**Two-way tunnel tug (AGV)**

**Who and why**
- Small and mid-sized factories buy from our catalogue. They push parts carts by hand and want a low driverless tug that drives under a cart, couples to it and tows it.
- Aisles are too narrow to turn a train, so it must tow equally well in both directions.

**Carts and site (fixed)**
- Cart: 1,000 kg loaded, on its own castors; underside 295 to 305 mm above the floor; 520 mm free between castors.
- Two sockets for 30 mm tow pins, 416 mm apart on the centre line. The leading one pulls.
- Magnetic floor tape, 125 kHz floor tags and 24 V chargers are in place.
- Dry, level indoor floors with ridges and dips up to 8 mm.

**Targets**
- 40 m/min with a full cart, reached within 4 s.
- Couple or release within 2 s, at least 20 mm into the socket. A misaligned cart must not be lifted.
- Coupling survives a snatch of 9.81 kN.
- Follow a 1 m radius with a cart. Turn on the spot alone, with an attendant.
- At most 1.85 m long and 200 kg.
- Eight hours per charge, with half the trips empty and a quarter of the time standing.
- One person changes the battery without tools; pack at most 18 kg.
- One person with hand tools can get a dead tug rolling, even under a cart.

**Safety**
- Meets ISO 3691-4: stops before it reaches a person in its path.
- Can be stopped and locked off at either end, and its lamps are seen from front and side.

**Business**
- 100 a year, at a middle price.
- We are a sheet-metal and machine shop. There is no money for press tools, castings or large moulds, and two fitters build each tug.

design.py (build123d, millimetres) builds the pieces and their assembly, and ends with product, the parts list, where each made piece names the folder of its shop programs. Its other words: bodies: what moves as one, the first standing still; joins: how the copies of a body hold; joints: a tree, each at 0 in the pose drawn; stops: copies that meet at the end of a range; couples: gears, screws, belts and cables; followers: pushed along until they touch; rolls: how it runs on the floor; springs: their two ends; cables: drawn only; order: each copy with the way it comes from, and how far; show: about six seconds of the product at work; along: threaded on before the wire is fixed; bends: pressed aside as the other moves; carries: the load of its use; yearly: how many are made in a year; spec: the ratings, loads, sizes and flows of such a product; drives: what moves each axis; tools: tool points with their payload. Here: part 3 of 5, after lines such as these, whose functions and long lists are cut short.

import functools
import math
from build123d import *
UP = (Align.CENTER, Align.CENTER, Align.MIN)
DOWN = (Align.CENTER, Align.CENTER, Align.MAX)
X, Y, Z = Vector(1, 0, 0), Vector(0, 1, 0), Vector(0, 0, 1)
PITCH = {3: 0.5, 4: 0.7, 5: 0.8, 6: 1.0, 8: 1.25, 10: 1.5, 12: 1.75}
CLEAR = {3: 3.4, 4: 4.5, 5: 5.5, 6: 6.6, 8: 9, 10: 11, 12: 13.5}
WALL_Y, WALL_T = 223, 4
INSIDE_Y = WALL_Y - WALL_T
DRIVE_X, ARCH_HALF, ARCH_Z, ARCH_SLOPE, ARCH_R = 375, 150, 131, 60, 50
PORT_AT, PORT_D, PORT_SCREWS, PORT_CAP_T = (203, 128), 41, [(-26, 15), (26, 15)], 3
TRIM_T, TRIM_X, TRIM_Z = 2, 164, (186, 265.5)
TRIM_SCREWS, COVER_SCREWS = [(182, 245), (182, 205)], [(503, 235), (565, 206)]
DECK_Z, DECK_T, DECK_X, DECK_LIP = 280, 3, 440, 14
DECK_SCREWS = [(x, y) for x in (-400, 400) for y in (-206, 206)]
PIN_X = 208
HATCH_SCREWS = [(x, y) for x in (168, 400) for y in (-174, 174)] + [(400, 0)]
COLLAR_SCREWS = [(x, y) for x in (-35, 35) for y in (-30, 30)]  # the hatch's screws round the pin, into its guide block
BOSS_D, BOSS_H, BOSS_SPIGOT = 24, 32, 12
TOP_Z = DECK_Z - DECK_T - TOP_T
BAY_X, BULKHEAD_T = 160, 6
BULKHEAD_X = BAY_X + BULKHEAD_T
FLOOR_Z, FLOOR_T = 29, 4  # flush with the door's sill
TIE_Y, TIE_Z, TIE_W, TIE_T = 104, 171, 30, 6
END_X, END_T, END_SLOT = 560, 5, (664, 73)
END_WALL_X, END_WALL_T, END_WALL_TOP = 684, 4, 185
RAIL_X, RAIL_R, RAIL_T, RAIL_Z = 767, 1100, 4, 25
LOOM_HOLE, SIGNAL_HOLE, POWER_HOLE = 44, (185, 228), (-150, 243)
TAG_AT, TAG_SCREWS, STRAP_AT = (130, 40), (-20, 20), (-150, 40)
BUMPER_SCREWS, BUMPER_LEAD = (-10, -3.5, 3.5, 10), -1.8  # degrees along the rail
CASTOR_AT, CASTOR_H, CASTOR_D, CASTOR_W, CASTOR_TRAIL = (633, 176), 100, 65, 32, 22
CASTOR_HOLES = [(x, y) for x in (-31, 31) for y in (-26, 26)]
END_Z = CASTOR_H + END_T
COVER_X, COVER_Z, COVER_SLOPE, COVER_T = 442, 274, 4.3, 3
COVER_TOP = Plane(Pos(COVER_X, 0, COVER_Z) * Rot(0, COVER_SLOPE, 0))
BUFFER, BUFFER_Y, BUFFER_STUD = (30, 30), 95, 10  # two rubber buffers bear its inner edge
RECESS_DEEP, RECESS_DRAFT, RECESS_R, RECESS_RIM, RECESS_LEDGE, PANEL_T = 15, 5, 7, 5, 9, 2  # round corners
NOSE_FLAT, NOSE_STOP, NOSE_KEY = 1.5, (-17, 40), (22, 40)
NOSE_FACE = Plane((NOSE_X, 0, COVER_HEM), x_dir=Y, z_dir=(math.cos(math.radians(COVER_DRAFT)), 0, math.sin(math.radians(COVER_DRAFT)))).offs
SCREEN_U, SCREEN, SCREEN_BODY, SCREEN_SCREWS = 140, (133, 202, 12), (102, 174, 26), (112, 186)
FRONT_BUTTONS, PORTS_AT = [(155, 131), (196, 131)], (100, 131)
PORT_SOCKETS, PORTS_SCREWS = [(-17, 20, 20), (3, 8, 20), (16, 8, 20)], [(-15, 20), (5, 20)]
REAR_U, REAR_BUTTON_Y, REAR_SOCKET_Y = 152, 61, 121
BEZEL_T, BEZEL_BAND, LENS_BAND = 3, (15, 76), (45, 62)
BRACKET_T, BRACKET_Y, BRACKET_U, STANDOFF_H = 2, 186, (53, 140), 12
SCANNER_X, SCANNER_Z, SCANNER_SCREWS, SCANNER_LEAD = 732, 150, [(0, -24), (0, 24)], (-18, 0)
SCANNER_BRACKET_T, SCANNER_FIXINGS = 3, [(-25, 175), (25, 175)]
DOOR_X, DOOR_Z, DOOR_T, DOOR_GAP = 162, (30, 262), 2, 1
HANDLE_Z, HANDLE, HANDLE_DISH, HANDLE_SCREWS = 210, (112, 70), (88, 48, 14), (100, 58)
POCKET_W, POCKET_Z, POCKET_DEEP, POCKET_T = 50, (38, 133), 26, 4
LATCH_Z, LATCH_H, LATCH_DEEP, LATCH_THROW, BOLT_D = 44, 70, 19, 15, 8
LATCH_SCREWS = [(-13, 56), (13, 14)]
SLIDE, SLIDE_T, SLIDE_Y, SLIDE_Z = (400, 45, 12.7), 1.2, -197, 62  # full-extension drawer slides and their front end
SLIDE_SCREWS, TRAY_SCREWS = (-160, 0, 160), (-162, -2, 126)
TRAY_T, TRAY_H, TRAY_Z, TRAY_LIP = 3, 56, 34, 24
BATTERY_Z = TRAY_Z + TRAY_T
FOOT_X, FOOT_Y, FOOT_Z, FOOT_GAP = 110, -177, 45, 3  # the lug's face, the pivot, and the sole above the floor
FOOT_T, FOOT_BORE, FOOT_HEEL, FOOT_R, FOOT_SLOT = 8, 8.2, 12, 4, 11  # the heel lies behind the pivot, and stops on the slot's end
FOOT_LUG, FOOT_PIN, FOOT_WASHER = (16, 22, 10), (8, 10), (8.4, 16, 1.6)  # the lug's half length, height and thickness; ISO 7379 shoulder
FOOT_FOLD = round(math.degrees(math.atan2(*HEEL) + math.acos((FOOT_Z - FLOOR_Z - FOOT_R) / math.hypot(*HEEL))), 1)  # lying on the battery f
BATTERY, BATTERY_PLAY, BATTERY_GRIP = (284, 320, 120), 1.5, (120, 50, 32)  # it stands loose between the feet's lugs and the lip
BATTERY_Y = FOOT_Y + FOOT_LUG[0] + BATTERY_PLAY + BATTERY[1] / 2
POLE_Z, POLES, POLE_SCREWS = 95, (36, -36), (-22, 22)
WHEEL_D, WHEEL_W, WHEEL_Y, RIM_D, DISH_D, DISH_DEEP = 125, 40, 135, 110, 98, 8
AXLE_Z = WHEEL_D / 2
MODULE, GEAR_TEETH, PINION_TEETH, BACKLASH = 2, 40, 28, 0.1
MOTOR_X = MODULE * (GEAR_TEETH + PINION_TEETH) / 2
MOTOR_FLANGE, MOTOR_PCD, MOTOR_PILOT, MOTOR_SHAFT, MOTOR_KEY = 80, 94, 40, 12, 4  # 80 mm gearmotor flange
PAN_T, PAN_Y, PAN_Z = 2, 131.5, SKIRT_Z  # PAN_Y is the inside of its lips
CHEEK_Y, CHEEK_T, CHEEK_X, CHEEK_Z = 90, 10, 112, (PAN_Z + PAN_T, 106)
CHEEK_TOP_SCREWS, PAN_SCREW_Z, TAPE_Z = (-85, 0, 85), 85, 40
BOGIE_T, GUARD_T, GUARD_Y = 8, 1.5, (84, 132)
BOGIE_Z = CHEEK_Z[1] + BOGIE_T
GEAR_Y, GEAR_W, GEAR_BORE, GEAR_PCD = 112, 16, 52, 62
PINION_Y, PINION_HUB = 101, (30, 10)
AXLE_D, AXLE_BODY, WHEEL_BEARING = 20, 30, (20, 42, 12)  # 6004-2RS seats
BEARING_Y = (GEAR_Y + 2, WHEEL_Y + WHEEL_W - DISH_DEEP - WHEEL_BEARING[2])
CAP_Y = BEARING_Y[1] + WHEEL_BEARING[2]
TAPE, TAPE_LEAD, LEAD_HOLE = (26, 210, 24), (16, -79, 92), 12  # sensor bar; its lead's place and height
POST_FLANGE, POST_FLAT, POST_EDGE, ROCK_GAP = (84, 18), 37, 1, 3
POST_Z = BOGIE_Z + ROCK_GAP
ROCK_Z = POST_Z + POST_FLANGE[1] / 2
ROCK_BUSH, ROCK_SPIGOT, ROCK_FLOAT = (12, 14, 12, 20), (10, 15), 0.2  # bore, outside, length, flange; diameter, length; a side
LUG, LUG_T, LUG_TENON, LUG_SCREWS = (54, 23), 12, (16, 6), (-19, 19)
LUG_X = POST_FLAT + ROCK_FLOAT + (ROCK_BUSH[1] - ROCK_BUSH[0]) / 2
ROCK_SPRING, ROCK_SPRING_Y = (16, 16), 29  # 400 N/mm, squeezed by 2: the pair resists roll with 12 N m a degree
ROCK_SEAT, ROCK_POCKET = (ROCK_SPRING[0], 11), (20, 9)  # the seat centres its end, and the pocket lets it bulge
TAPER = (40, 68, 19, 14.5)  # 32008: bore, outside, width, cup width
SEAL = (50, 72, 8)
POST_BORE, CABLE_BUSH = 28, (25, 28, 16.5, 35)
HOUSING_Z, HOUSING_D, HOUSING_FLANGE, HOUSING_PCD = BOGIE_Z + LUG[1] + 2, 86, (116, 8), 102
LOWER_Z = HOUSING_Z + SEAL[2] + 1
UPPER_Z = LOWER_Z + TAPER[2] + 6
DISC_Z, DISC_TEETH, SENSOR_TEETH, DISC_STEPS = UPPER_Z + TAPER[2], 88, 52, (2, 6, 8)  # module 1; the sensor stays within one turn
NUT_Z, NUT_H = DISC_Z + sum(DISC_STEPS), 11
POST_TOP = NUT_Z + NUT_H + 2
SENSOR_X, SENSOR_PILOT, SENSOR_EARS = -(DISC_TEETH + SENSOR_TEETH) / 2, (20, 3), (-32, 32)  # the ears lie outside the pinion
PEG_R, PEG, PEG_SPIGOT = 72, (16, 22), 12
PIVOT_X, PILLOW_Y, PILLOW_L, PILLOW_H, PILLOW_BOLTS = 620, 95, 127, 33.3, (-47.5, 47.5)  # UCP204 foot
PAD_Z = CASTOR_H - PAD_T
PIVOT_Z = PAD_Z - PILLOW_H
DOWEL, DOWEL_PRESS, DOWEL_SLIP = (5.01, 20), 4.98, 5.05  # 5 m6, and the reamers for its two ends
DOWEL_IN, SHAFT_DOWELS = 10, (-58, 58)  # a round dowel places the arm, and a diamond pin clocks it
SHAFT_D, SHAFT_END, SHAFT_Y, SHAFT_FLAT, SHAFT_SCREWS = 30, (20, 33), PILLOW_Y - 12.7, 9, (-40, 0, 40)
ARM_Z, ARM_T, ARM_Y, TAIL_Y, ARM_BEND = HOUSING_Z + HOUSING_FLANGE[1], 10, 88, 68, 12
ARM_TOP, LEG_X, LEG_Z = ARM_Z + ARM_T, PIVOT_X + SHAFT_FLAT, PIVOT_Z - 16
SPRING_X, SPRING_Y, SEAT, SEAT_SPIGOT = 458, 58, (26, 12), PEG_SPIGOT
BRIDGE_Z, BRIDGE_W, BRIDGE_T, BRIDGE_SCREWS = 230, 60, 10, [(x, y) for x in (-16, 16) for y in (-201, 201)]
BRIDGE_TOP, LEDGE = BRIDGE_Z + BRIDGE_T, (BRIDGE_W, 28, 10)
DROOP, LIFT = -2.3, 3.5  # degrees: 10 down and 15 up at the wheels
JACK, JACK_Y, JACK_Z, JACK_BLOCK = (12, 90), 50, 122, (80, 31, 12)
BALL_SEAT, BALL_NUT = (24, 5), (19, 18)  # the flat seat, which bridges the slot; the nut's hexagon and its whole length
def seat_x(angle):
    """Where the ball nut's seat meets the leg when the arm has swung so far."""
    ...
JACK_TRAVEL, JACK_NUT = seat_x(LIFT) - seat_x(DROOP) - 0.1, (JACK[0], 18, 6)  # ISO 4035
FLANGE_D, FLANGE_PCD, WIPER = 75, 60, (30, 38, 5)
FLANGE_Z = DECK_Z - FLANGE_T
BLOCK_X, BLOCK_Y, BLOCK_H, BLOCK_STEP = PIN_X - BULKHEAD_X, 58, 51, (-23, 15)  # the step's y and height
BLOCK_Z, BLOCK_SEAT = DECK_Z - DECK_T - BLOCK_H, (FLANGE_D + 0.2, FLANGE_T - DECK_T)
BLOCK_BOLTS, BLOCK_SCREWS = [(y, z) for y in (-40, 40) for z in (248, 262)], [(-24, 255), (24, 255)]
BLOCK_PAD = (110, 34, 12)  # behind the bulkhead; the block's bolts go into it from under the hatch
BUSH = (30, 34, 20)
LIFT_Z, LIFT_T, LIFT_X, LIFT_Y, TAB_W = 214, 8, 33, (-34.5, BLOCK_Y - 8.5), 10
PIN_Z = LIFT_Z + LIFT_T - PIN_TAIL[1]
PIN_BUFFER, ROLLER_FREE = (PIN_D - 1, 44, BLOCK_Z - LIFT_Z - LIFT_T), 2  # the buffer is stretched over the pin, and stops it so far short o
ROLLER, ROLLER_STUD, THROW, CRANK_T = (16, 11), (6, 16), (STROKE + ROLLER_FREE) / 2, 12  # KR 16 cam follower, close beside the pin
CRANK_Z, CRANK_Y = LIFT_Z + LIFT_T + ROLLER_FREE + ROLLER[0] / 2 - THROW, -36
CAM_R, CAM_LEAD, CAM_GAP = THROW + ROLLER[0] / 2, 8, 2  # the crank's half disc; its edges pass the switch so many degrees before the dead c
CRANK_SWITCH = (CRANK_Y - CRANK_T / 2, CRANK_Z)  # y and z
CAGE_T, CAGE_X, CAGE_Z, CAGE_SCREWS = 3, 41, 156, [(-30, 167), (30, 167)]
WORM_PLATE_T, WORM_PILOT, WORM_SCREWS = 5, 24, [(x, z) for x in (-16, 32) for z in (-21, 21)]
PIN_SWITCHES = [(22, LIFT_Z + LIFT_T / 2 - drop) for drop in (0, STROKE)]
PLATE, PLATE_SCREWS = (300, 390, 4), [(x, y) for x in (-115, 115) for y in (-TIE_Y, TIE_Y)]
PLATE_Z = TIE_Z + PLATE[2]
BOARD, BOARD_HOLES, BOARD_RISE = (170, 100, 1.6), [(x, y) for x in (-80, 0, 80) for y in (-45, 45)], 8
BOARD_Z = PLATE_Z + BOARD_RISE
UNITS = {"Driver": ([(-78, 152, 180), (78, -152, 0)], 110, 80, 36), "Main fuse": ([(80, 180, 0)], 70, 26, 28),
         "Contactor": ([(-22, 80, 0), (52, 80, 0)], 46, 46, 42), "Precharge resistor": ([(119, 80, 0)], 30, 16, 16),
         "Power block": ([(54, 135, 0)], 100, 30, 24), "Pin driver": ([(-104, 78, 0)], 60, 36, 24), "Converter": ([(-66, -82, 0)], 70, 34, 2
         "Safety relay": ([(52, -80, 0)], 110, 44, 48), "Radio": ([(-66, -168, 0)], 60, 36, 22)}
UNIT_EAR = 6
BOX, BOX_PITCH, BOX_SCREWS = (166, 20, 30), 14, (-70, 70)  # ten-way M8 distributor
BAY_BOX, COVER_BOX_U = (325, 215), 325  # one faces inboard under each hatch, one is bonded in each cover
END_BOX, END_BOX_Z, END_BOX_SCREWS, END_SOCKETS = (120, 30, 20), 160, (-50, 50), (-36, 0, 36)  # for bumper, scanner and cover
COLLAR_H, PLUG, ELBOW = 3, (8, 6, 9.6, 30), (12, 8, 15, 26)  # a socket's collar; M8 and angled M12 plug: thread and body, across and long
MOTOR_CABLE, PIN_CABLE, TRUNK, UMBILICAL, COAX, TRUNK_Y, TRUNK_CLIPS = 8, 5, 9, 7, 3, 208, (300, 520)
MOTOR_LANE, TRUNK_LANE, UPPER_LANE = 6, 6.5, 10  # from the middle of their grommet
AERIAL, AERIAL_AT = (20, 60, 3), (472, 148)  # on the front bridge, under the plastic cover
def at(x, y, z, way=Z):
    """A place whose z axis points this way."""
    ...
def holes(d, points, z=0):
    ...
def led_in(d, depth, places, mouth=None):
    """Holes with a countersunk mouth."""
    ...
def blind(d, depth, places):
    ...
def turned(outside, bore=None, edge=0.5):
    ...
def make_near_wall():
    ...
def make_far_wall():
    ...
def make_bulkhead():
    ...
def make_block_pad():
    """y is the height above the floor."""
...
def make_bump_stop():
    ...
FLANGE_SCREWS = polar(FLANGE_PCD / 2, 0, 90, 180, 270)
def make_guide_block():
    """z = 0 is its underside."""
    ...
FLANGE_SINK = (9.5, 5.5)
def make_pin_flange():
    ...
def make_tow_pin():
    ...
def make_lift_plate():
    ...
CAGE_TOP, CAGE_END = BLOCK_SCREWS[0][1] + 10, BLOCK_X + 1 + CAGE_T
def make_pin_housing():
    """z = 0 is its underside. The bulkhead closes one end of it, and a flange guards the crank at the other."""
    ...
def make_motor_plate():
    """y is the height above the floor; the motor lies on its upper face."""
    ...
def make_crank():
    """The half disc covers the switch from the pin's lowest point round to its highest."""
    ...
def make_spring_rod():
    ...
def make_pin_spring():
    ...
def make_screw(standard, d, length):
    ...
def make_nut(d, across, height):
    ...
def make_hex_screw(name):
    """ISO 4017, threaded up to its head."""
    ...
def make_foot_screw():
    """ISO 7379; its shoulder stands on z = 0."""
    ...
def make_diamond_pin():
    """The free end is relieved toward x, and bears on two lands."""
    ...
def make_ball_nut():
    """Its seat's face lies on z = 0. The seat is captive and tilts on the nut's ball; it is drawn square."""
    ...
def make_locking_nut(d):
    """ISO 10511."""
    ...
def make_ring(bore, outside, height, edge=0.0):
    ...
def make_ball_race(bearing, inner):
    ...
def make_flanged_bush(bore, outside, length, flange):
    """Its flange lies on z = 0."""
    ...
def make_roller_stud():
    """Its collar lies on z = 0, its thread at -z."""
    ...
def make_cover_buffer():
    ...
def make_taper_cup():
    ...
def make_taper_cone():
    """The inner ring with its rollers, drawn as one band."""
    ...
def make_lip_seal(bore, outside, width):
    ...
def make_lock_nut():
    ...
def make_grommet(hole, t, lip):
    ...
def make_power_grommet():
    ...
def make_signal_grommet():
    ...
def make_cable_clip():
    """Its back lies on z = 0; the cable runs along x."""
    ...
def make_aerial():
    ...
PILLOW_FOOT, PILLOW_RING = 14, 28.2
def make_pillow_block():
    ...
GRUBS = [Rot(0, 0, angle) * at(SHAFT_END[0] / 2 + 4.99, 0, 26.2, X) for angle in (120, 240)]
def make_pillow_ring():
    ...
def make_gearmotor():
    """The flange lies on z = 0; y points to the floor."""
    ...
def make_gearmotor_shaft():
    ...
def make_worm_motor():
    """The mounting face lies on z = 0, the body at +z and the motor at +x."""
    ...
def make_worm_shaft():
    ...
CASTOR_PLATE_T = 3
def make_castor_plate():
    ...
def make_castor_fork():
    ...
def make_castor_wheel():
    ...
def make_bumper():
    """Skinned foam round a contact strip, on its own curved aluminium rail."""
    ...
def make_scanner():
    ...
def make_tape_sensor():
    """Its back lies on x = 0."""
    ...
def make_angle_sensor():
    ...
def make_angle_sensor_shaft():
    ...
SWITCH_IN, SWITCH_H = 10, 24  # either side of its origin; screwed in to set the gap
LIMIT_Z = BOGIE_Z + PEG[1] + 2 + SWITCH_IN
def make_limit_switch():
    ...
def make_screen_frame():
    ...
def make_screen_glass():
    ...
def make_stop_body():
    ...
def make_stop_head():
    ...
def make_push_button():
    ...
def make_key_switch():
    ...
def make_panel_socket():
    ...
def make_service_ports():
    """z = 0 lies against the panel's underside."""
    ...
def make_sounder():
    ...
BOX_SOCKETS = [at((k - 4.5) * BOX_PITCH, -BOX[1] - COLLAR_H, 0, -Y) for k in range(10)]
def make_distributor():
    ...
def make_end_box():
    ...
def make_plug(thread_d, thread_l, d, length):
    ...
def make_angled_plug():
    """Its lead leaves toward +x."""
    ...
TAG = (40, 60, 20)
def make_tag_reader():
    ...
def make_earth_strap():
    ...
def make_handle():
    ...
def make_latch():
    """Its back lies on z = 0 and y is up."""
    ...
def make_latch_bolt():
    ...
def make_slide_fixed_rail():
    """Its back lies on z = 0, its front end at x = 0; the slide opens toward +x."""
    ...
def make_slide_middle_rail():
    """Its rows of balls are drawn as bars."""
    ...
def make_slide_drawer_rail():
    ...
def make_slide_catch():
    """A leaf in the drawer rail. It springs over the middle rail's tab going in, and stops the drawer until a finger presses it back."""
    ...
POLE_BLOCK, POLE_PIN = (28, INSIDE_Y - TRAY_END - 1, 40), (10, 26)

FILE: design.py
def make_battery():
    """Its two live contacts lie deep in insulating sockets; a grip bar is sunk into each end of its top."""
    mouths = [at(x, BATTERY[1] / 2, POLE_Z - BATTERY_Z, Y) for x in POLES]
    grips = [(0, s * (BATTERY[1] / 2 - BATTERY_GRIP[1]), BATTERY[2]) for s in (-1, 1)]
    with BuildPart() as pack:
        Box(*BATTERY, align=UP)
        fillet(pack.edges().filter_by(Axis.Y), 5)
        chamfer(pack.faces().filter_by(Axis.Y).edges(), 3)
        led_in(POLE_PIN[0] + 0.6, POLE_PIN[1], mouths, POLE_PIN[0] + 6)
        with Locations(*grips):
            Box(*BATTERY_GRIP, align=DOWN, mode=Mode.SUBTRACT)
        with Locations(*[at(x, y, z - 6, X) for x, y, z in grips]):
            Cylinder(5, BATTERY_GRIP[0])
    return pack.part


def make_battery_contact():
    """Its back lies on y = 0."""
    with BuildPart() as contact:
        Box(*POLE_BLOCK, align=(Align.CENTER, Align.MAX, Align.CENTER))
        Box(2 * POLE_SCREWS[1] + 16, 6, 24, align=(Align.CENTER, Align.MAX, Align.CENTER))
        with Locations(at(0, -POLE_BLOCK[1], 0, -Y)):
            Cylinder(POLE_PIN[0] / 2, POLE_PIN[1], align=UP)
        chamfer(contact.edges().group_by(Axis.Y)[0], 2)
        blind(CLEAR[4], 6, [at(x, 0, 0, Y) for x in POLE_SCREWS])
    return contact.part


# terminals on top of each unit, from its middle
TERMINALS = {"Driver": {"motor a": (42, 2 + MOTOR_LANE), "motor b": (42, 2 - MOTOR_LANE), "supply": (-44, 30), "bus": (-24, 30), "safety": (-4, 30)},
             "Main fuse": {"in": (24, 0), "out": (-24, 0), "logic": (0, 0)},
             "Contactor": {"in": (-10, -4), "out": (10, -4), "coil": (0, 13)}, "Precharge resistor": {"lead": (0, 0)},
             "Power block": {"minus": (-42, 0), "logic": (-26, 0), "plus": (-10, 0), "pins": (6, 0), "rear": (22, 0), "front": (38, 0)},
             "Pin driver": {"front": (-22, 9), "supply": (22, 9), "rear": (-22, -9), "bus": (22, -9)},
             "Converter": {"plus": (24, -8), "minus": (24, 8), "out": (-24, 0)},
             "Safety relay": {"front": (-46, 12), "bus": (-16, -12), "rear": (40, 0), "first coil": (-30, 12), "second coil": (-14, 12),
                              "front driver": (-46, -12), "rear driver": (10, 12)},
             "Radio": {"in": (20, 0), "aerial": (-20, 0)}}
TERMINAL_H, EAR_T = 4, 4


def make_unit(name):
    _, length, width, height = UNITS[name]
    with BuildPart() as unit:
        with BuildSketch():
            RectangleRounded(length + 4 * UNIT_EAR, min(width, 24), 4)
        extrude(amount=EAR_T)
        with BuildSketch():
            Circle(width / 2) if name == "Contactor" else RectangleRounded(length, width, 2)
        extrude(amount=height)
        if name == "Driver":
            with Locations((-14, -10, height)), GridLocations(0, 8, 1, 7):
                Box(82, 4, 10, align=DOWN, mode=Mode.SUBTRACT)  # cooling fins
        with Locations(*[(x, y, height) for x, y in TERMINALS[name].values()]):
            Cylinder(5.5, TERMINAL_H, align=UP)
        holes(CLEAR[4], [(s * (length / 2 + UNIT_EAR), 0) for s in (-1, 1)])
    return unit.part


# ======== Where the copies lie: the front's come first

ENDS, END_NAMES, HANDS = [Rot(0, 0, 180), Location()], ("front", "rear"), (1, -1)
FRONT, REAR = ENDS[:1], ENDS[1:]


def each(frames, *places):
    return [frame * place for frame in frames for place in places]


def spots(points, z=0, way=Z):
    return [at(x, y, z, way) for x, y in points]


def upright(y):
    """For what is drawn with y up: its z = 0 lies at this y, and its z points to -y."""
    return Plane.XZ.offset(-y).location


def across(x):
    """For what is drawn across the body with y up: its z = 0 lies at this x."""
    return Plane.YZ.offset(x).location


def lying(x, z):
    """z runs along +y, through this point."""
    return Plane((x, 0, z), x_dir=X, z_dir=Y).location


def wall_screws(points, y, hands=HANDS):
    return [at(x, hand * y, z, hand * Y) for hand in hands for x, z in points]


BOGIES, PINS = each(ENDS, Pos(DRIVE_X, 0, 0)), each(ENDS, Pos(PIN_X, 0, 0))
SIDES = each(BOGIES, Location(), Rot(0, 0, 180))
WHEELS, MOTORS = each(SIDES, lying(0, AXLE_Z)), each(SIDES, lying(MOTOR_X, AXLE_Z))
CASTORS = [Pos(p.position) for p in each(ENDS, *[Pos(CASTOR_AT[0], s * CASTOR_AT[1], CASTOR_H) for s in HANDS])]
PILLOWS = each(ENDS, Pos(PIVOT_X, -PILLOW_Y, PAD_Z) * Rot(0, 180, 0), Pos(PIVOT_X, PILLOW_Y, PAD_Z) * Rot(180, 0, 0))
PADS = each(ENDS, *[Pos(PIVOT_X, s * PILLOW_Y, CASTOR_H) * Rot(180, 0, 0) for s in (-1, 1)])
JACKS = each(ENDS, at(END_WALL_X + END_WALL_T, JACK_Y, JACK_Z, X))
BALL_NUTS = each(ENDS, at(seat_x(DROOP), JACK_Y, JACK_Z, X))
PINIONS = each(MOTORS, Rot(0, 0, 180 / PINION_TEETH))
TAPERS = each(BOGIES, Pos(0, 0, LOWER_Z + TAPER[2]) * Rot(180, 0, 0), Pos(0, 0, UPPER_Z))
WHEEL_BEARINGS = each(WHEELS, *[Pos(0, 0, y) for y in BEARING_Y])
SENSORS = each(BOGIES, Pos(SENSOR_X, 0, ARM_TOP))
SENSOR_PINIONS = each(BOGIES, Pos(SENSOR_X, 0, DISC_Z + DISC_STEPS[0] - SENSOR_HUB[1]) * Rot(0, 0, 180 / SENSOR_TEETH))
WORMS = each(PINS, Pos(0, 0, CRANK_Z) * upright(-BLOCK_Y - WORM_PLATE_T))
CRANKS = each(PINS, Pos(0, 0, CRANK_Z) * upright(CRANK_Y))
ROLLERS = each(PINS, lying(0, CRANK_Z + THROW) * Pos(0, 0, CRANK_Y))
PIN_SWITCH_SPOTS = each(PINS, *wall_screws(PIN_SWITCHES, BLOCK_Y + CAGE_T, [1]))
CRANK_SWITCHES = each(PINS, at(CAM_R + CAM_GAP + SWITCH_IN, *CRANK_SWITCH, X))
TOPS = each(ENDS, COVER_TOP.location)
PANELS = each(TOPS, Pos(0, 0, PANEL_T - RECESS_DEEP))
STOPS, KEYS = [each(ENDS, NOSE_FACE.location * Pos(*spot)) for spot in (NOSE_STOP, NOSE_KEY)]
BUTTONS = each(PANELS[:1], *spots(FRONT_BUTTONS)) + each(PANELS[1:], *[Pos(REAR_U, s * REAR_BUTTON_Y) for s in (-1, 1)])
SOCKETS = each(PANELS[1:], *[Pos(REAR_U, s * REAR_SOCKET_Y) for s in (-1, 1)])
SCREENS, PORTS = [PANELS[0] * Pos(SCREEN_U, 0)], [PANELS[0] * Pos(*PORTS_AT, -PANEL_T)]
BEZEL_SPOTS = each(ENDS, *[p for hand in HANDS for p in bezel_screws(hand)])
SCANNERS = each(ENDS, Pos(SCANNER_X, 0, SCANNER_Z))
BAY_BOXES = each(ENDS, Pos(BAY_BOX[0], INSIDE_Y, BAY_BOX[1]))
COVER_BOXES = each(TOPS, Pos(COVER_BOX_U, 0, -COVER_T - BOX[2] / 2) * Rot(0, 0, -90))
END_BOXES = each(ENDS, Pos(END_WALL_X, 0, END_BOX_Z) * Rot(0, 0, -90))
# the distributors' sockets in use, at the front and at the rear
BAY_PORTS = {"sounder": 1, "pin up": 2, "pin down": 3, "angle": 4, "tape a": 5, "tape b": 6, "crank": 7, "limit b": 8, "limit a": 9}
COVER_PORTS = {"left lamp": 0, "key": 3, "right lamp": 9}
BAY_PORTS, COVER_PORTS = ([BAY_PORTS, {**BAY_PORTS, "tag": 0}],
                          [{**COVER_PORTS, "start": 2, "reset": 1, "screen": 6, "stop": 8}, {**COVER_PORTS, "start": 7, "reset": 2, "stop": 6, "pendant": 8, "service": 1}])
END_ELBOWS = [Pos(END_WALL_X - END_BOX[1] / 2, y, END_BOX_Z + END_BOX[2] / 2 + COLLAR_H) * Rot(0, 0, turn) for y, turn in zip(END_SOCKETS, (-90, 0, 90))]
SLIDES = [Plane((s * BAY_X, SLIDE_Y, SLIDE_Z), x_dir=-Y, z_dir=-s * X).location for s in (-1, 1)]
HANDLES = [Pos(0, 0, HANDLE_Z) * upright(-WALL_Y)]
LATCHES = [Pos(0, 0, LATCH_Z) * upright(-WALL_Y + DOOR_T + POCKET_DEEP)]
FOOT_PIVOTS = [at(s * FOOT_X, FOOT_Y, FOOT_Z, -s * X) for s in (-1, 1)]
FEET = [across(s * (FOOT_X - (FOOT_PIN[1] + FOOT_WASHER[2]) / 2) - FOOT_T / 2) * Pos(FOOT_Y, FOOT_Z) * Rot(0, 0, -FOOT_FOLD) for s in (-1, 1)]
TAGS = [across(BULKHEAD_X) * Pos(*TAG_AT)]
STRAPS = each(ENDS, across(BULKHEAD_X) * Pos(*STRAP_AT))
grid = lambda size, z: [Pos(a * size[0] / 2, b * size[1] / 2, z) for a in (-1, 1) for b in (-1, 1)]
under = lambda places, t: each(places, Pos(0, 0, -t) * Rot(180, 0, 0))

PLACES = {
    "Near wall": [upright(-INSIDE_Y)], "Far wall": each(FRONT, upright(-INSIDE_Y)),
    "Bulkhead": each(ENDS, across(BAY_X)), "Top frame": [Pos(0, 0, TOP_Z)], "Battery floor": [Pos(0, 0, FLOOR_Z - FLOOR_T)],

    "Tie": each(ENDS, Pos(0, TIE_Y, TIE_Z - TIE_T)), "End plate": ENDS, "Bumper rail": ENDS, "End wall": each(ENDS, across(END_WALL_X)),
    "Bearing pad": PADS, "Block pad": each(ENDS, across(BAY_X - BLOCK_PAD[2])),
    "Lift block": each(ENDS, across(END_WALL_X - JACK_BLOCK[2]) * Pos(JACK_Y, END_Z)),
    "Bridge ledge": each(each(ENDS, Pos(SPRING_X, 0, BRIDGE_Z - LEDGE[2])), *each(ENDS, Pos(0, INSIDE_Y, 0))),
    "Deck": [Pos(0, 0, DECK_Z - DECK_T)], "Hatch": each(PINS, Pos(0, 0, DECK_Z - DECK_T)), "Deck boss": spots(DECK_SCREWS, TOP_Z - BOSS_H),
    "Trim": each(ENDS, upright(WALL_Y + TRIM_T), upright(-WALL_Y)),
    "Port cap": each(ENDS, Pos(PORT_AT[0], 0, PORT_AT[1]) * upright(PORT_CAP_T - INSIDE_Y)),
    "Sounder": each(ENDS, Pos(PORT_AT[0], 0, PORT_AT[1]) * upright(INSIDE_Y)),
    "Front cover": FRONT, "Rear cover": REAR,
    "Front panel": each(PANELS[:1], Pos(0, 0, -PANEL_T)), "Rear panel": each(PANELS[1:], Pos(0, 0, -PANEL_T)),
    **dict.fromkeys(("Left bezel", "Right bezel", "Left lens", "Right lens", "Left LED strip", "Right LED strip", "Bumper"), ENDS),
    "Left cover bracket": TOPS, "Right cover bracket": TOPS, "Cover standoff": each(ENDS, *wall_screws(COVER_SCREWS, INSIDE_Y - STANDOFF_H)),
    "Scanner bracket": SCANNERS, "Scanner": SCANNERS, "Screen frame": SCREENS, "Screen glass": SCREENS, "Service ports": PORTS,
    "Stop body": STOPS, "Front stop head": STOPS[:1], "Rear stop head": STOPS[1:], "Stop nut": under(STOPS, COVER_T),
    "Push button": BUTTONS, "Panel socket": SOCKETS, "Key switch": KEYS,
    "Button nut": under(BUTTONS + SOCKETS, PANEL_T), "Key nut": under(KEYS, COVER_T), "Bezel nut": under(BEZEL_SPOTS, COVER_T),
    "Screen nut": under(each(SCREENS, *grid(SCREEN_SCREWS, 0)), PANEL_T), "Handle nut": under(each(HANDLES, *grid(HANDLE_SCREWS, 0)), DOOR_T),
    "Door": [upright(DOOR_T - WALL_Y)], "Battery tray": [Pos(0, 0, TRAY_Z)], "Latch pocket": [Pos(0, DOOR_T - WALL_Y, BATTERY_Z)],
    "Slide fixed rail": SLIDES, "Slide middle rail": SLIDES, "Slide drawer rail": SLIDES, "Slide catch": SLIDES,
    "Foot lug": [across(x) * Pos(FOOT_Y, BATTERY_Z) for x in (-FOOT_X - FOOT_LUG[2], FOOT_X)], "Drawer foot": FEET, "Foot screw": FOOT_PIVOTS, "Foot washer": FOOT_PIVOTS,
    "Handle": HANDLES, "Latch": LATCHES, "Latch bolt": LATCHES,
    "Battery": [Pos(0, BATTERY_Y, BATTERY_Z)], "Battery contact": [Pos(x, INSIDE_Y, POLE_Z) for x in POLES],
    "Electrical plate": [Pos(0, 0, TIE_Z)], "Controller board": [Pos(0, 0, BOARD_Z)], "Board standoff": spots(BOARD_HOLES, TIE_Z),
    **UNIT_PLACES, "Distributor": BAY_BOXES + COVER_BOXES, "End box": END_BOXES, "Tag reader": TAGS, "Earth strap": STRAPS,
    "Bay plug": [box * BOX_SOCKETS[k] for box, ports in zip(BAY_BOXES, BAY_PORTS) for k in ports.values()],
    "Cover plug": [box * BOX_SOCKETS[k] for box, ports in zip(COVER_BOXES, COVER_PORTS) for k in ports.values()], "End plug": each(ENDS, *END_ELBOWS),
    "Signal grommet": each(ENDS, across(BAY_X) * Pos(*SIGNAL_HOLE)), "Power grommet": each(ENDS, across(BAY_X) * Pos(*POWER_HOLE)),
    "Cable clip": each(ENDS, *[Pos(x, 0, END_BOX_Z) * upright(INSIDE_Y) for x in TRUNK_CLIPS]), "Aerial": each(FRONT, Pos(*AERIAL_AT, BRIDGE_TOP)),
    "Castor plate": CASTORS, "Castor fork": CASTORS, "Castor wheel": each(CASTORS, lying(CASTOR_TRAIL, CASTOR_D / 2 - CASTOR_H)),
    "Castor nut": under(each(CASTORS, *spots(CASTOR_HOLES)), CASTOR_PLATE_T),
    "Cheek": each(SIDES, upright(CHEEK_Y + CHEEK_T)), "Bogie plate": each(BOGIES, Pos(0, 0, CHEEK_Z[1])), "Pan": BOGIES, "Gear guard": SIDES,
    "Axle": each(WHEELS[::2], Pos(0, 0, 0.5 - CAP_Y)), "Axle spacer": each(WHEELS, Pos(0, 0, CHEEK_Y + CHEEK_T)),
    "Bearing spacer": each(WHEELS, Pos(0, 0, BEARING_Y[0] + WHEEL_BEARING[2])), "Axle cap": each(WHEELS, Pos(0, 0, CAP_Y)),
    "Wheel hub": each(WHEELS, Pos(0, 0, GEAR_Y)), "Tyre": each(WHEELS, Pos(0, 0, WHEEL_Y)), "Wheel gear": each(WHEELS, Pos(0, 0, GEAR_Y)),
    "Wheel bearing inner ring": WHEEL_BEARINGS, "Wheel bearing outer ring": WHEEL_BEARINGS,
    "Gearmotor": each(MOTORS, Pos(0, 0, CHEEK_Y)), "Gearmotor shaft": each(PINIONS, Pos(0, 0, CHEEK_Y)), "Pinion": each(PINIONS, Pos(0, 0, PINION_Y)),
    "Tape sensor": each(SIDES, Pos(CHEEK_X + PAN_T, 0, TAPE_Z)), "Pan grommet": each(SIDES, at(CHEEK_X, *TAPE_LEAD[1:], X)),
    "Rocker lug": each(SIDES, across(LUG_X) * Pos(0, BOGIE_Z)), "Rocker bush": each(SIDES, at(LUG_X, 0, ROCK_Z, -X)),
    "Rocker pin": each(SIDES, at(POST_FLAT - ROCK_SPIGOT[1], 0, ROCK_Z, X)), "Cable bush": each(BOGIES, Pos(0, 0, POST_TOP)),
    "Rocker spring": each(SIDES, at(0, ROCK_SPRING_Y, POST_Z + ROCK_SEAT[1], -Z)),
    "Swivel post": each(BOGIES, Pos(0, 0, POST_Z)), "Swivel housing": each(BOGIES, Pos(0, 0, HOUSING_Z)), "Swivel seal": each(BOGIES, Pos(0, 0, HOUSING_Z + 0.5)),
    "Taper bearing cup": TAPERS, "Taper bearing cone": TAPERS, "Gear disc": each(BOGIES, Pos(0, 0, DISC_Z)), "Lock nut": each(BOGIES, Pos(0, 0, NUT_Z)),
    "Angle sensor": SENSORS, "Angle sensor shaft": SENSORS, "Sensor pinion": SENSOR_PINIONS,
    "Stop peg": each(BOGIES, Pos(-PEG_R, 0, BOGIE_Z - PEG_STEPS[0][1])) + each(BOGIES, *spots(ARM_PEGS, ARM_Z + PEG_STEPS[0][1], -Z)),
    "Limit switch": each(BOGIES, *spots(ARM_LIMITS, LIMIT_Z)) + PIN_SWITCH_SPOTS, "Switch nut": each(BOGIES, *spots(ARM_LIMITS, ARM_TOP)) + PIN_SWITCH_SPOTS,
    "Swing arm": each(BOGIES, Pos(0, 0, ARM_Z)), "Cross shaft": each(ENDS, lying(PIVOT_X, PIVOT_Z) * Pos(0, 0, -SHAFT_MID) * Rot(0, 0, -90)),
    **{name: each(ENDS, across(LEG_X - DOWEL_IN) * Pos(y, PIVOT_Z)) for name, y in zip(("Shaft dowel", "Diamond pin"), SHAFT_DOWELS)},
    "Pillow block": PILLOWS, "Pillow block inner ring": each(PILLOWS, at(0, PILLOW_Y - SHAFT_Y, PILLOW_H, -Y)),
    "Pillow block washer": each(PILLOWS, *[Pos(x, 0, PILLOW_FOOT) for x in PILLOW_BOLTS]),
    "Spring bridge": each(ENDS, Pos(SPRING_X, 0, BRIDGE_Z)), "Cover buffer": each(ENDS, *[Pos(SPRING_X, s * BUFFER_Y, BRIDGE_TOP) for s in HANDS]),
    "Spring seat": each(ENDS, *[Pos(SPRING_X, s * SPRING_Y, ARM_TOP - SEAT_STEPS[0][1]) for s in HANDS])
    + each(ENDS, *[at(SPRING_X, s * SPRING_Y, BRIDGE_Z + SEAT_STEPS[0][1], -Z) for s in HANDS]),
    "Suspension spring": each(ENDS, *[Pos(SPRING_X, s * SPRING_Y, ARM_TOP) for s in HANDS]),
    "Bump stop": each(ENDS, Pos(SPRING_X, 0, ARM_TOP - SEAT_STEPS[0][1])), "Ball nut": BALL_NUTS, "Jam nut": under(BALL_NUTS, BALL_NUT[1]),
    "Lift stop nut": each(JACKS, *[at(0, 0, -END_WALL_T - JACK_BLOCK[2] - JACK_TRAVEL - k * JACK_NUT[2], -Z) for k in (0, 1)]),
    "Guide block": each(PINS, Pos(0, 0, BLOCK_Z)), "Pin bush": each(PINS, Pos(0, 0, FLANGE_Z - BUSH[2]), at(0, 0, BLOCK_Z + BUSH[2], -Z)),
    "Pin flange": each(PINS, Pos(0, 0, FLANGE_Z)), "Pin wiper": each(PINS, Pos(0, 0, FLANGE_Z)), "Tow pin": each(PINS, Pos(0, 0, PIN_Z)),
    "Lift plate": each(PINS, Pos(0, 0, LIFT_Z)), "Pin buffer": each(PINS, Pos(0, 0, LIFT_Z + LIFT_T)),
    "Pin housing": each(PINS, Pos(0, 0, CAGE_Z)), "Motor plate": each(PINS, upright(-BLOCK_Y)),
    "Spring rod": each(PINS, Pos(0, 0, CAGE_Z + CAGE_T)), "Pin spring": each(PINS, Pos(0, 0, CAGE_Z + CAGE_T)),
    "Pin motor": WORMS, "Pin motor shaft": WORMS, "Crank": CRANKS,
    "Crank switch": CRANK_SWITCHES, "Crank switch nut": each(PINS, at(CAGE_END, *CRANK_SWITCH, X)),
    "Roller stud": ROLLERS, "Roller outer ring": each(ROLLERS, Pos(0, 0, 1)), "Roller nut": under(ROLLERS, CRANK_T),
}

# name: standard, thread, length, places
SCREWS = {
    "Deck screw": ("ISO10642", 4, 12, spots(DECK_SCREWS, DECK_Z)),
    "Hatch screw": ("ISO10642", 4, 8, each(ENDS, *spots(HATCH_SCREWS, DECK_Z))),
    "Collar screw": ("ISO10642", 4, 12, each(PINS, *spots(COLLAR_SCREWS, DECK_Z))),
    "Trim screw": ("ISO7380", 4, 6, each(ENDS, *wall_screws(TRIM_SCREWS, WALL_Y + TRIM_T))),
    "Cover screw": ("ISO7380", 4, 16, each(ENDS, *wall_screws(COVER_SCREWS, WALL_Y + TRIM_T))),
    "Port screw": ("ISO7380", 3, 8, each(ENDS, *wall_screws([(PORT_AT[0] + x, PORT_AT[1] + z) for x, z in PORT_SCREWS], WALL_Y))),
    "Bezel screw": ("ISO7380", 3, 12, each(BEZEL_SPOTS, Pos(0, 0, BEZEL_T))),
    "Screen screw": ("ISO7380", 3, 16, each(SCREENS, *grid(SCREEN_SCREWS, SCREEN[2] - 3))),
    "Service port screw": ("ISO7380", 3, 8, each(PORTS, *spots(PORTS_SCREWS, PANEL_T))),
    "Scanner screw": ("ISO7380", 4, 10, each(SCANNERS, *spots(SCANNER_SCREWS, SCANNER_BRACKET_T))),
    "Scanner bracket screw": ("ISO7380", 4, 8, each(ENDS, *[at(END_WALL_X + END_WALL_T + SCANNER_BRACKET_T, y, z, X) for y, z in SCANNER_FIXINGS])),
    "Distributor screw": ("ISO10642", 4, 10, each(BAY_BOXES, *[at(x, WALL_T, 0, Y) for x in BOX_SCREWS]) + each(END_BOXES, *[at(x, END_WALL_T, 0, Y) for x in END_BOX_SCREWS])),
    "Bumper screw": ("ISO4762", 6, 12, each(ENDS, *[on_rail(a, RAIL_T, -1) for a in BUMPER_SCREWS])),
    "Castor screw": ("ISO4762", 8, 20, each(CASTORS, *spots(CASTOR_HOLES, END_T))),
    "Tag reader screw": ("ISO4762", 4, 25, each(TAGS, *[Pos(y, 0, TAG[2]) for y in TAG_SCREWS])),
    "Strap screw": ("ISO7380", 4, 8, each(STRAPS, Pos(0, 0, 3))),
    "Slide screw": ("ISO7380", 4, 6, each(SLIDES, *[Pos(SLIDE_Y - y, 0, SLIDE_T) for y in SLIDE_SCREWS])),
    "Tray screw": ("ISO7380", 4, 5, each(SLIDES, *[at(SLIDE_Y - y, 0, SLIDE[2] - SLIDE_T, -Z) for y in TRAY_SCREWS])),
    "Handle screw": ("ISO7380", 3, 10, each(HANDLES, *grid(HANDLE_SCREWS, 2))),
    "Latch screw": ("ISO7380", 4, 6, each(LATCHES, *spots(LATCH_SCREWS, 2))),
    "Contact screw": ("ISO4762", 4, 10, each(PLACES["Battery contact"], *[at(x, -6, 0, -Y) for x in POLE_SCREWS])),
    "Plate screw": ("ISO4762", 5, 10, spots(PLATE_SCREWS, PLATE_Z)),
    "Unit screw": ("ISO7380", 4, 8, spots(UNIT_SCREWS, PLATE_Z + EAR_T)),
    "Board screw": ("ISO7380", 3, 8, spots(BOARD_HOLES, BOARD_Z + BOARD[2])),
    "Motor screw": ("ISO4762", 6, 20, each(MOTORS, *spots(MOTOR_SCREWS, CHEEK_Y + CHEEK_T))),
    "Pinion set screw": ("ISO4026", 5, 8, each(PLACES["Pinion"], at(0, -MOTOR_SHAFT / 2 - 7.99, PINION_HUB[1] / 2, -Y))),
    "Gear screw": ("ISO4762", 5, 30, each(WHEELS, *spots(GEAR_SCREWS, GEAR_Y, -Z))),
    "Axle screw": ("ISO10642", 8, 25, each(WHEELS, Pos(0, 0, CAP_Y + CAP_STEPS[1][0][1]))),
    "Cheek screw": ("ISO4762", 5, 20, each(SIDES, *[Pos(x, CHEEK_MID, BOGIE_Z + GUARD_T) for x in CHEEK_TOP_SCREWS])),
    "Pan screw": ("ISO7380", 5, 12, each(SIDES, *[at(CHEEK_X + PAN_T, s * CHEEK_MID, PAN_SCREW_Z, X) for s in HANDS])),
    "Tape sensor screw": ("ISO4762", 5, 40, each(PLACES["Tape sensor"], *[at(TAPE[0], s * CHEEK_MID, 0, X) for s in HANDS])),
    "Lug screw": ("ISO10642", 6, 16, each(SIDES, *[at(LUG_X + LUG_T / 2, y, CHEEK_Z[1], -Z) for y in LUG_SCREWS])),
    "Housing screw": ("ISO4762", 6, 18, each(BOGIES, *spots(HOUSING_SCREWS, ARM_TOP))),
    "Disc set screw": ("ISO4026", 4, 8, each(PLACES["Gear disc"], at(TAPER[0] / 2 + 8, 0, DISC_SCREW_Z, X))),
    "Sensor set screw": ("ISO4026", 4, 6, each(SENSOR_PINIONS, at(-SENSOR_SHAFT / 2 - 5.99, 0, SENSOR_HUB[1] / 2, -X))),
    "Sensor screw": ("ISO7380", 4, 10, each(SENSORS, *[Pos(0, y, 3) for y in SENSOR_EARS])),
    "Arm screw": ("ISO4762", 8, 25, each(ENDS, *[at(LEG_X + ARM_T, y, PIVOT_Z, X) for y in SHAFT_SCREWS])),
    "Lift screw": ("ISO4017", *JACK, JACKS),
    "Pillow block screw": ("ISO4762", 10, 30, each(PLACES["Pillow block washer"], Pos(0, 0, 2))),
    "Pillow block grub screw": ("ISO4026", 6, 5, each(PLACES["Pillow block inner ring"], *GRUBS)),
    "Bridge screw": ("ISO4017", 8, 40, each(PLACES["Spring bridge"], *spots(BRIDGE_SCREWS, BRIDGE_T))),  # they bite with the springs slack, and draw the bridge down
    "Flange screw": ("ISO4762", 5, 16, each(PINS, *spots(FLANGE_SCREWS, DECK_Z - FLANGE_SINK[1]))),
    "Block screw": ("ISO4762", 8, 100, each(PINS, *[at(BLOCK_X, y, z, X) for y, z in BLOCK_BOLTS])),
    "Pin housing screw": ("ISO7380", 5, 12, each(PINS, *wall_screws(BLOCK_SCREWS, BLOCK_Y + CAGE_T, [1]))),
    "Motor plate screw": ("ISO4762", 5, 14, each(PINS, *wall_screws(BLOCK_SCREWS, BLOCK_Y + WORM_PLATE_T, [-1]))),
    "Motor plate foot screw": ("ISO7380", 4, 8, each(PINS, *wall_screws(CAGE_SCREWS, BLOCK_Y + WORM_PLATE_T, [-1]))),
    "Pin motor screw": ("ISO10642", 5, 12, each(WORMS, *spots(WORM_SCREWS, -WORM_PLATE_T, -Z))),
    "Spring rod screw": ("ISO10642", 4, 12, each(PINS, at(0, 0, CAGE_Z, -Z))),
    "Crank set screw": ("ISO4026", 4, 8, each(CRANKS, at(0, -MOTOR_SHAFT / 2 - 7.99, CRANK_T / 2, -Y))),
}
PLACES.update({name: screw[3] for name, screw in SCREWS.items()})


def placed(name, shape=None):
    shape = shape or make_screw(*SCREWS[name][:3])
    return [place * shape for place in PLACES[name]]


if __name__ == "__main__":
    assembly = Compound(children=[
        *placed("Near wall", make_near_wall()),  # Near wall
        *placed("Far wall", make_far_wall()),  # Far wall
        *placed("Bulkhead", make_bulkhead()),  # Bulkhead
        *placed("Top frame", make_top_frame()),  # Top frame
        *placed("Battery floor", make_battery_floor()),  # Battery floor
        *placed("Tie", make_tie()),  # Tie
        *placed("End plate", make_end_plate()),  # End plate
        *placed("Bumper rail", make_bumper_rail()),  # Bumper rail
        *placed("End wall", make_end_wall()),  # End wall
        *placed("Bearing pad", make_bearing_pad()),  # Bearing pad
        *placed("Block pad", make_block_pad()),  # Block pad
        *placed("Lift block", make_lift_block()),  # Lift block
        *placed("Bridge ledge", make_bridge_ledge()),  # Bridge ledge
        *placed("Deck", make_deck()),  # Deck
        *placed("Hatch", make_hatch()),  # Hatch
        *placed("Deck boss", make_deck_boss()),  # Deck boss
        *placed("Trim", make_trim()),  # Trim
        *placed("Port cap", make_port_cap()),  # Port cap
        *placed("Sounder", make_sounder()),  # Sounder
        *placed("Front cover", make_front_cover()),  # Front cover
        *placed("Rear cover", make_rear_cover()),  # Rear cover
        *placed("Front panel", make_front_panel()),  # Front panel
        *placed("Rear panel", make_rear_panel()),  # Rear panel
        *placed("Left bezel", make_left_bezel()),  # Left bezel
        *placed("Right bezel", make_right_bezel()),  # Right bezel
        *placed("Left lens", make_left_lens()),  # Left lens
        *placed("Right lens", make_right_lens()),  # Right lens
        *placed("Left LED strip", handed(led_strip(), 1)),  # Left LED strip
        *placed("Right LED strip", handed(led_strip(), -1)),  # Right LED strip
        *placed("Bumper", make_bumper()),  # Bumper
        *placed("Left cover bracket", make_left_cover_bracket()),  # Left cover bracket
        *placed("Right cover bracket", make_right_cover_bracket()),  # Right cover bracket
        *placed("Cover standoff", make_ring(4, 7.1, STANDOFF_H)),  # Cover standoff
        *placed("Scanner bracket", make_scanner_bracket()),  # Scanner bracket
        *placed("Scanner", make_scanner()),  # Scanner
        *placed("Screen frame", make_screen_frame()),  # Screen frame
        *placed("Screen glass", make_screen_glass()),  # Screen glass
        *placed("Service ports", make_service_ports()),  # Service ports
        *placed("Stop body", make_stop_body()),  # Stop body
        *placed("Front stop head", make_stop_head()),  # Front stop head
        *placed("Rear stop head", make_stop_head()),  # Rear stop head
        *placed("Stop nut", make_nut(22, 26, 4)),  # Stop nut
        *placed("Push button", make_push_button()),  # Push button
        *placed("Panel socket", make_panel_socket()),  # Panel socket
        *placed("Key switch", make_key_switch()),  # Key switch
        *placed("Button nut", make_nut(19, 22, 3)),  # Button nut
        *placed("Key nut", make_nut(19, 22, 3)),  # Key nut
        *placed("Bezel nut", make_locking_nut(3)),  # Bezel nut
        *placed("Screen nut", make_locking_nut(3)),  # Screen nut
        *placed("Handle nut", make_locking_nut(3)),  # Handle nut
        *placed("Door", make_door()),  # Door
        *placed("Battery tray", make_battery_tray()),  # Battery tray
        *placed("Latch pocket", make_latch_pocket()),  # Latch pocket
        *placed("Foot lug", make_foot_lug()),  # Foot lug
        *placed("Drawer foot", make_drawer_foot()),  # Drawer foot
        *placed("Foot screw", make_foot_screw()),  # Foot screw
        *placed("Foot washer", make_ring(*FOOT_WASHER)),  # Foot washer
        *placed("Slide fixed rail", make_slide_fixed_rail()),  # Slide fixed rail
        *placed("Slide middle rail", make_slide_middle_rail()),  # Slide middle rail
        *placed("Slide drawer rail", make_slide_drawer_rail()),  # Slide drawer rail
        *placed("Slide catch", make_slide_catch()),  # Slide catch
        *placed("Handle", make_handle()),  # Handle
        *placed("Latch", make_latch()),  # Latch
        *placed("Latch bolt", make_latch_bolt()),  # Latch bolt
        *placed("Battery", make_battery()),  # Battery
        *placed("Battery contact", make_battery_contact()),  # Battery contact
        *placed("Electrical plate", make_electrical_plate()),  # Electrical plate
        *placed("Controller board", make_controller_board()),  # Controller board
        *placed("Board standoff", make_ring(3, 4.2, BOARD_Z - TIE_Z)),  # Board standoff
        *placed("Driver", make_unit("Driver")),  # Driver
        *placed("Main fuse", make_unit("Main fuse")),  # Main fuse
        *placed("Contactor", make_unit("Contactor")),  # Contactor
        *placed("Precharge resistor", make_unit("Precharge resistor")),  # Precharge resistor
        *placed("Pin driver", make_unit("Pin driver")),  # Pin driver
        *placed("Power block", make_unit("Power block")),  # Power block
        *placed("Converter", make_unit("Converter")),  # Converter
        *placed("Safety relay", make_unit("Safety relay")),  # Safety relay
        *placed("Radio", make_unit("Radio")),  # Radio
        *placed("Distributor", make_distributor()),  # Distributor
        *placed("End box", make_end_box()),  # End box
        *placed("Bay plug", make_plug(*PLUG)),  # Bay plug
        *placed("Cover plug", make_plug(*PLUG)),  # Cover plug
        *placed("End plug", make_angled_plug()),  # End plug
        *placed("Tag reader", make_tag_reader()),  # Tag reader
        *placed("Earth strap", make_earth_strap()),  # Earth strap
        *placed("Signal grommet", make_signal_grommet()),  # Signal grommet
        *placed("Power grommet", make_power_grommet()),  # Power grommet
        *placed("Cable clip", make_cable_clip()),  # Cable clip

        *placed("Aerial", make_aerial()),  # Aerial
        *placed("Castor plate", make_castor_plate()),  # Castor plate
        *placed("Castor fork", make_castor_fork()),  # Castor fork
        *placed("Castor wheel", make_castor_wheel()),  # Castor wheel
        *placed("Castor nut", make_locking_nut(8)),  # Castor nut
        *placed("Cheek", make_cheek()),  # Cheek
        *placed("Bogie plate", make_bogie_plate()),  # Bogie plate
        *placed("Pan", make_pan()),  # Pan
        *placed("Gear guard", make_gear_guard()),  # Gear guard
        *placed("Axle", make_axle()),  # Axle
        *placed("Axle spacer", make_axle_spacer()),  # Axle spacer
        *placed("Bearing spacer", make_bearing_spacer()),  # Bearing spacer
        *placed("Axle cap", make_axle_cap()),  # Axle cap
        *placed("Wheel hub", make_wheel_hub()),  # Wheel hub
        *placed("Tyre", make_tyre()),  # Tyre
        *placed("Wheel gear", make_wheel_gear()),  # Wheel gear
        *placed("Wheel bearing inner ring", make_ball_race(WHEEL_BEARING, True)),  # Wheel bearing inner ring
        *placed("Wheel bearing outer ring", make_ball_race(WHEEL_BEARING, False)),  # Wheel bearing outer ring
        *placed("Gearmotor", make_gearmotor()),  # Gearmotor
        *placed("Gearmotor shaft", make_gearmotor_shaft()),  # Gearmotor shaft
        *placed("Pinion", make_pinion()),  # Pinion
        *placed("Tape sensor", make_tape_sensor()),  # Tape sensor
        *placed("Pan grommet", make_grommet(LEAD_HOLE, PAN_T, 1.5)),  # Pan grommet
        *placed("Rocker lug", make_rocker_lug()),  # Rocker lug
        *placed("Rocker bush", make_flanged_bush(*ROCK_BUSH)),  # Rocker bush
        *placed("Rocker pin", make_rocker_pin()),  # Rocker pin
        *placed("Rocker spring", turned([ROCK_SPRING])),  # Rocker spring
        *placed("Swivel post", make_swivel_post()),  # Swivel post
        *placed("Cable bush", make_flanged_bush(*CABLE_BUSH)),  # Cable bush
        *placed("Swivel housing", make_swivel_housing()),  # Swivel housing
        *placed("Swivel seal", make_lip_seal(*SEAL)),  # Swivel seal
        *placed("Taper bearing cup", make_taper_cup()),  # Taper bearing cup
        *placed("Taper bearing cone", make_taper_cone()),  # Taper bearing cone
        *placed("Gear disc", make_gear_disc()),  # Gear disc
        *placed("Lock nut", make_lock_nut()),  # Lock nut
        *placed("Angle sensor", make_angle_sensor()),  # Angle sensor
        *placed("Angle sensor shaft", make_angle_sensor_shaft()),  # Angle sensor shaft
        *placed("Sensor pinion", make_sensor_pinion()),  # Sensor pinion
        *placed("Stop peg", make_stop_peg()),  # Stop peg
        *placed("Limit switch", make_limit_switch()),  # Limit switch
        *placed("Switch nut", make_nut(8, 13, 4)),  # Switch nut
        *placed("Swing arm", make_swing_arm()),  # Swing arm
        *placed("Cross shaft", make_cross_shaft()),  # Cross shaft
        *placed("Shaft dowel", turned([DOWEL])),  # Shaft dowel
        *placed("Diamond pin", make_diamond_pin()),  # Diamond pin
        *placed("Pillow block", make_pillow_block()),  # Pillow block
        *placed("Pillow block inner ring", make_pillow_ring()),  # Pillow block inner ring
        *placed("Pillow block washer", make_ring(10.5, 20, 2)),  # Pillow block washer
        *placed("Spring bridge", make_spring_bridge()),  # Spring bridge
        *placed("Cover buffer", make_cover_buffer()),  # Cover buffer
        *placed("Spring seat", make_spring_seat()),  # Spring seat
        *placed("Suspension spring", make_suspension_spring()),  # Suspension spring
        *placed("Bump stop", make_bump_stop()),  # Bump stop
        *placed("Lift screw", make_hex_screw("Lift screw")),  # Lift screw
        *placed("Ball nut", make_ball_nut()),  # Ball nut
        *placed("Jam nut", make_nut(*JACK_NUT)),  # Jam nut
        *placed("Lift stop nut", make_nut(*JACK_NUT)),  # Lift stop nut
        *placed("Guide block", make_guide_block()),  # Guide block
        *placed("Pin bush", make_ring(BUSH[0], BUSH[1] + 0.05, BUSH[2], 0.4)),  # Pin bush
        *placed("Pin flange", make_pin_flange()),  # Pin flange
        *placed("Pin wiper", make_lip_seal(*WIPER)),  # Pin wiper
        *placed("Tow pin", make_tow_pin()),  # Tow pin
        *placed("Lift plate", make_lift_plate()),  # Lift plate
        *placed("Pin buffer", make_ring(*PIN_BUFFER, 0.3)),  # Pin buffer
        *placed("Pin housing", make_pin_housing()),  # Pin housing
        *placed("Motor plate", make_motor_plate()),  # Motor plate
        *placed("Spring rod", make_spring_rod()),  # Spring rod
        *placed("Pin spring", make_pin_spring()),  # Pin spring
        *placed("Pin motor", make_worm_motor()),  # Pin motor
        *placed("Pin motor shaft", make_worm_shaft()),  # Pin motor shaft
        *placed("Crank", make_crank()),  # Crank
        *placed("Crank switch", make_limit_switch()),  # Crank switch
        *placed("Crank switch nut", make_nut(8, 13, 4)),  # Crank switch nut
        *placed("Roller stud", make_roller_stud()),  # Roller stud
        *placed("Roller outer ring", make_ring(10.1, *ROLLER, 0.3)),  # Roller outer ring
        *placed("Roller nut", make_nut(ROLLER_STUD[0], 10, 3.2)),  # Roller nut
        *placed("Deck screw"),  # Deck screw
        *placed("Hatch screw"),  # Hatch screw
        *placed("Collar screw"),  # Collar screw
        *placed("Trim screw"),  # Trim screw
        *placed("Cover screw"),  # Cover screw
        *placed("Port screw"),  # Port screw
        *placed("Bezel screw"),  # Bezel screw
        *placed("Screen screw"),  # Screen screw
        *placed("Service port screw"),  # Service port screw
        *placed("Scanner screw"),  # Scanner screw
        *placed("Scanner bracket screw"),  # Scanner bracket screw
        *placed("Distributor screw"),  # Distributor screw
        *placed("Bumper screw"),  # Bumper screw
        *placed("Castor screw"),  # Castor screw
        *placed("Tag reader screw"),  # Tag reader screw
        *placed("Strap screw"),  # Strap screw
        *placed("Slide screw"),  # Slide screw
        *placed("Tray screw"),  # Tray screw
        *placed("Handle screw"),  # Handle screw
        *placed("Latch screw"),  # Latch screw
        *placed("Contact screw"),  # Contact screw
        *placed("Plate screw"),  # Plate screw
        *placed("Unit screw"),  # Unit screw
        *placed("Board screw"),  # Board screw
        *placed("Motor screw"),  # Motor screw
        *placed("Pinion set screw"),  # Pinion set screw
        *placed("Gear screw"),  # Gear screw
        *placed("Axle screw"),  # Axle screw
        *placed("Cheek screw"),  # Cheek screw
        *placed("Pan screw"),  # Pan screw
        *placed("Tape sensor screw"),  # Tape sensor screw
        *placed("Lug screw"),  # Lug screw
        *placed("Housing screw"),  # Housing screw
        *placed("Disc set screw"),  # Disc set screw
        *placed("Sensor set screw"),  # Sensor set screw
        *placed("Sensor screw"),  # Sensor screw
        *placed("Arm screw"),  # Arm screw
        *placed("Pillow block screw"),  # Pillow block screw
        *placed("Pillow block grub screw"),  # Pillow block grub screw
        *placed("Bridge screw", make_hex_screw("Bridge screw")),  # Bridge screw
        *placed("Flange screw"),  # Flange screw
        *placed("Block screw"),  # Block screw
        *placed("Pin housing screw"),  # Pin housing screw
        *placed("Motor plate screw"),  # Motor plate screw
        *placed("Motor plate foot screw"),  # Motor plate foot screw
        *placed("Pin motor screw"),  # Pin motor screw
        *placed("Spring rod screw"),  # Spring rod screw
        *placed("Crank set screw"),  # Crank set screw
    ])


# ======== The product

def xyz(point):
    return [round(v, 3) + 0.0 for v in Vector(point)]


def point(frame, *p):
    return xyz((frame * Pos(*p)).position)


def heading(frame, way=Z, length=1):
    return xyz((frame * Pos(Vector(way).normalized() * length)).position - frame.position)


def every(*names):
    return [f"{name}-{n + 1}" for name in names for n in range(len(PLACES[name]))]


def share(k, parts, *names):
    """The k-th of so many equal shares of each name's copies."""
    return [copy for name in names for size in [len(PLACES[name]) // parts] for copy in every(name)[k * size:(k + 1) * size]]


def at_end(end, *names):
    return share(end, 2, *names)


def at_wheel(side, *names):
    return share(side, 4, *names)


def place_of(copy):
    name, n = copy.rsplit("-", 1)
    return PLACES[name][int(n) - 1]


def thread(d, length, place=Location(), male=False, pitch=None):
    """It runs from this place down its z axis."""
    return {"male": male, "d": d, "pitch": pitch or PITCH[d], "from": point(place, 0, 0, 0), "to": point(place, 0, 0, -length)}


STEEL, STRONG, SHEET, FREE, C45, STAINLESS = "mild steel S235", "structural steel S355", "steel DC01", "free-cutting steel 11SMnPb30", "steel C45", "stainless steel 304"
YELLOW, SLATE, SILVER, ZINC, BLACK = "#ffd800 paint", "#434a55 plastic", "#c4c8d0 paint", "zinc steel", "blackened steel"
FRAME = ["Battery floor", "Bulkhead", "Block pad", "Tie", "Near wall", "Far wall", "End plate", "End wall", "Lift block", "Bumper rail", "Bearing pad", "Bridge ledge", "Top frame"]
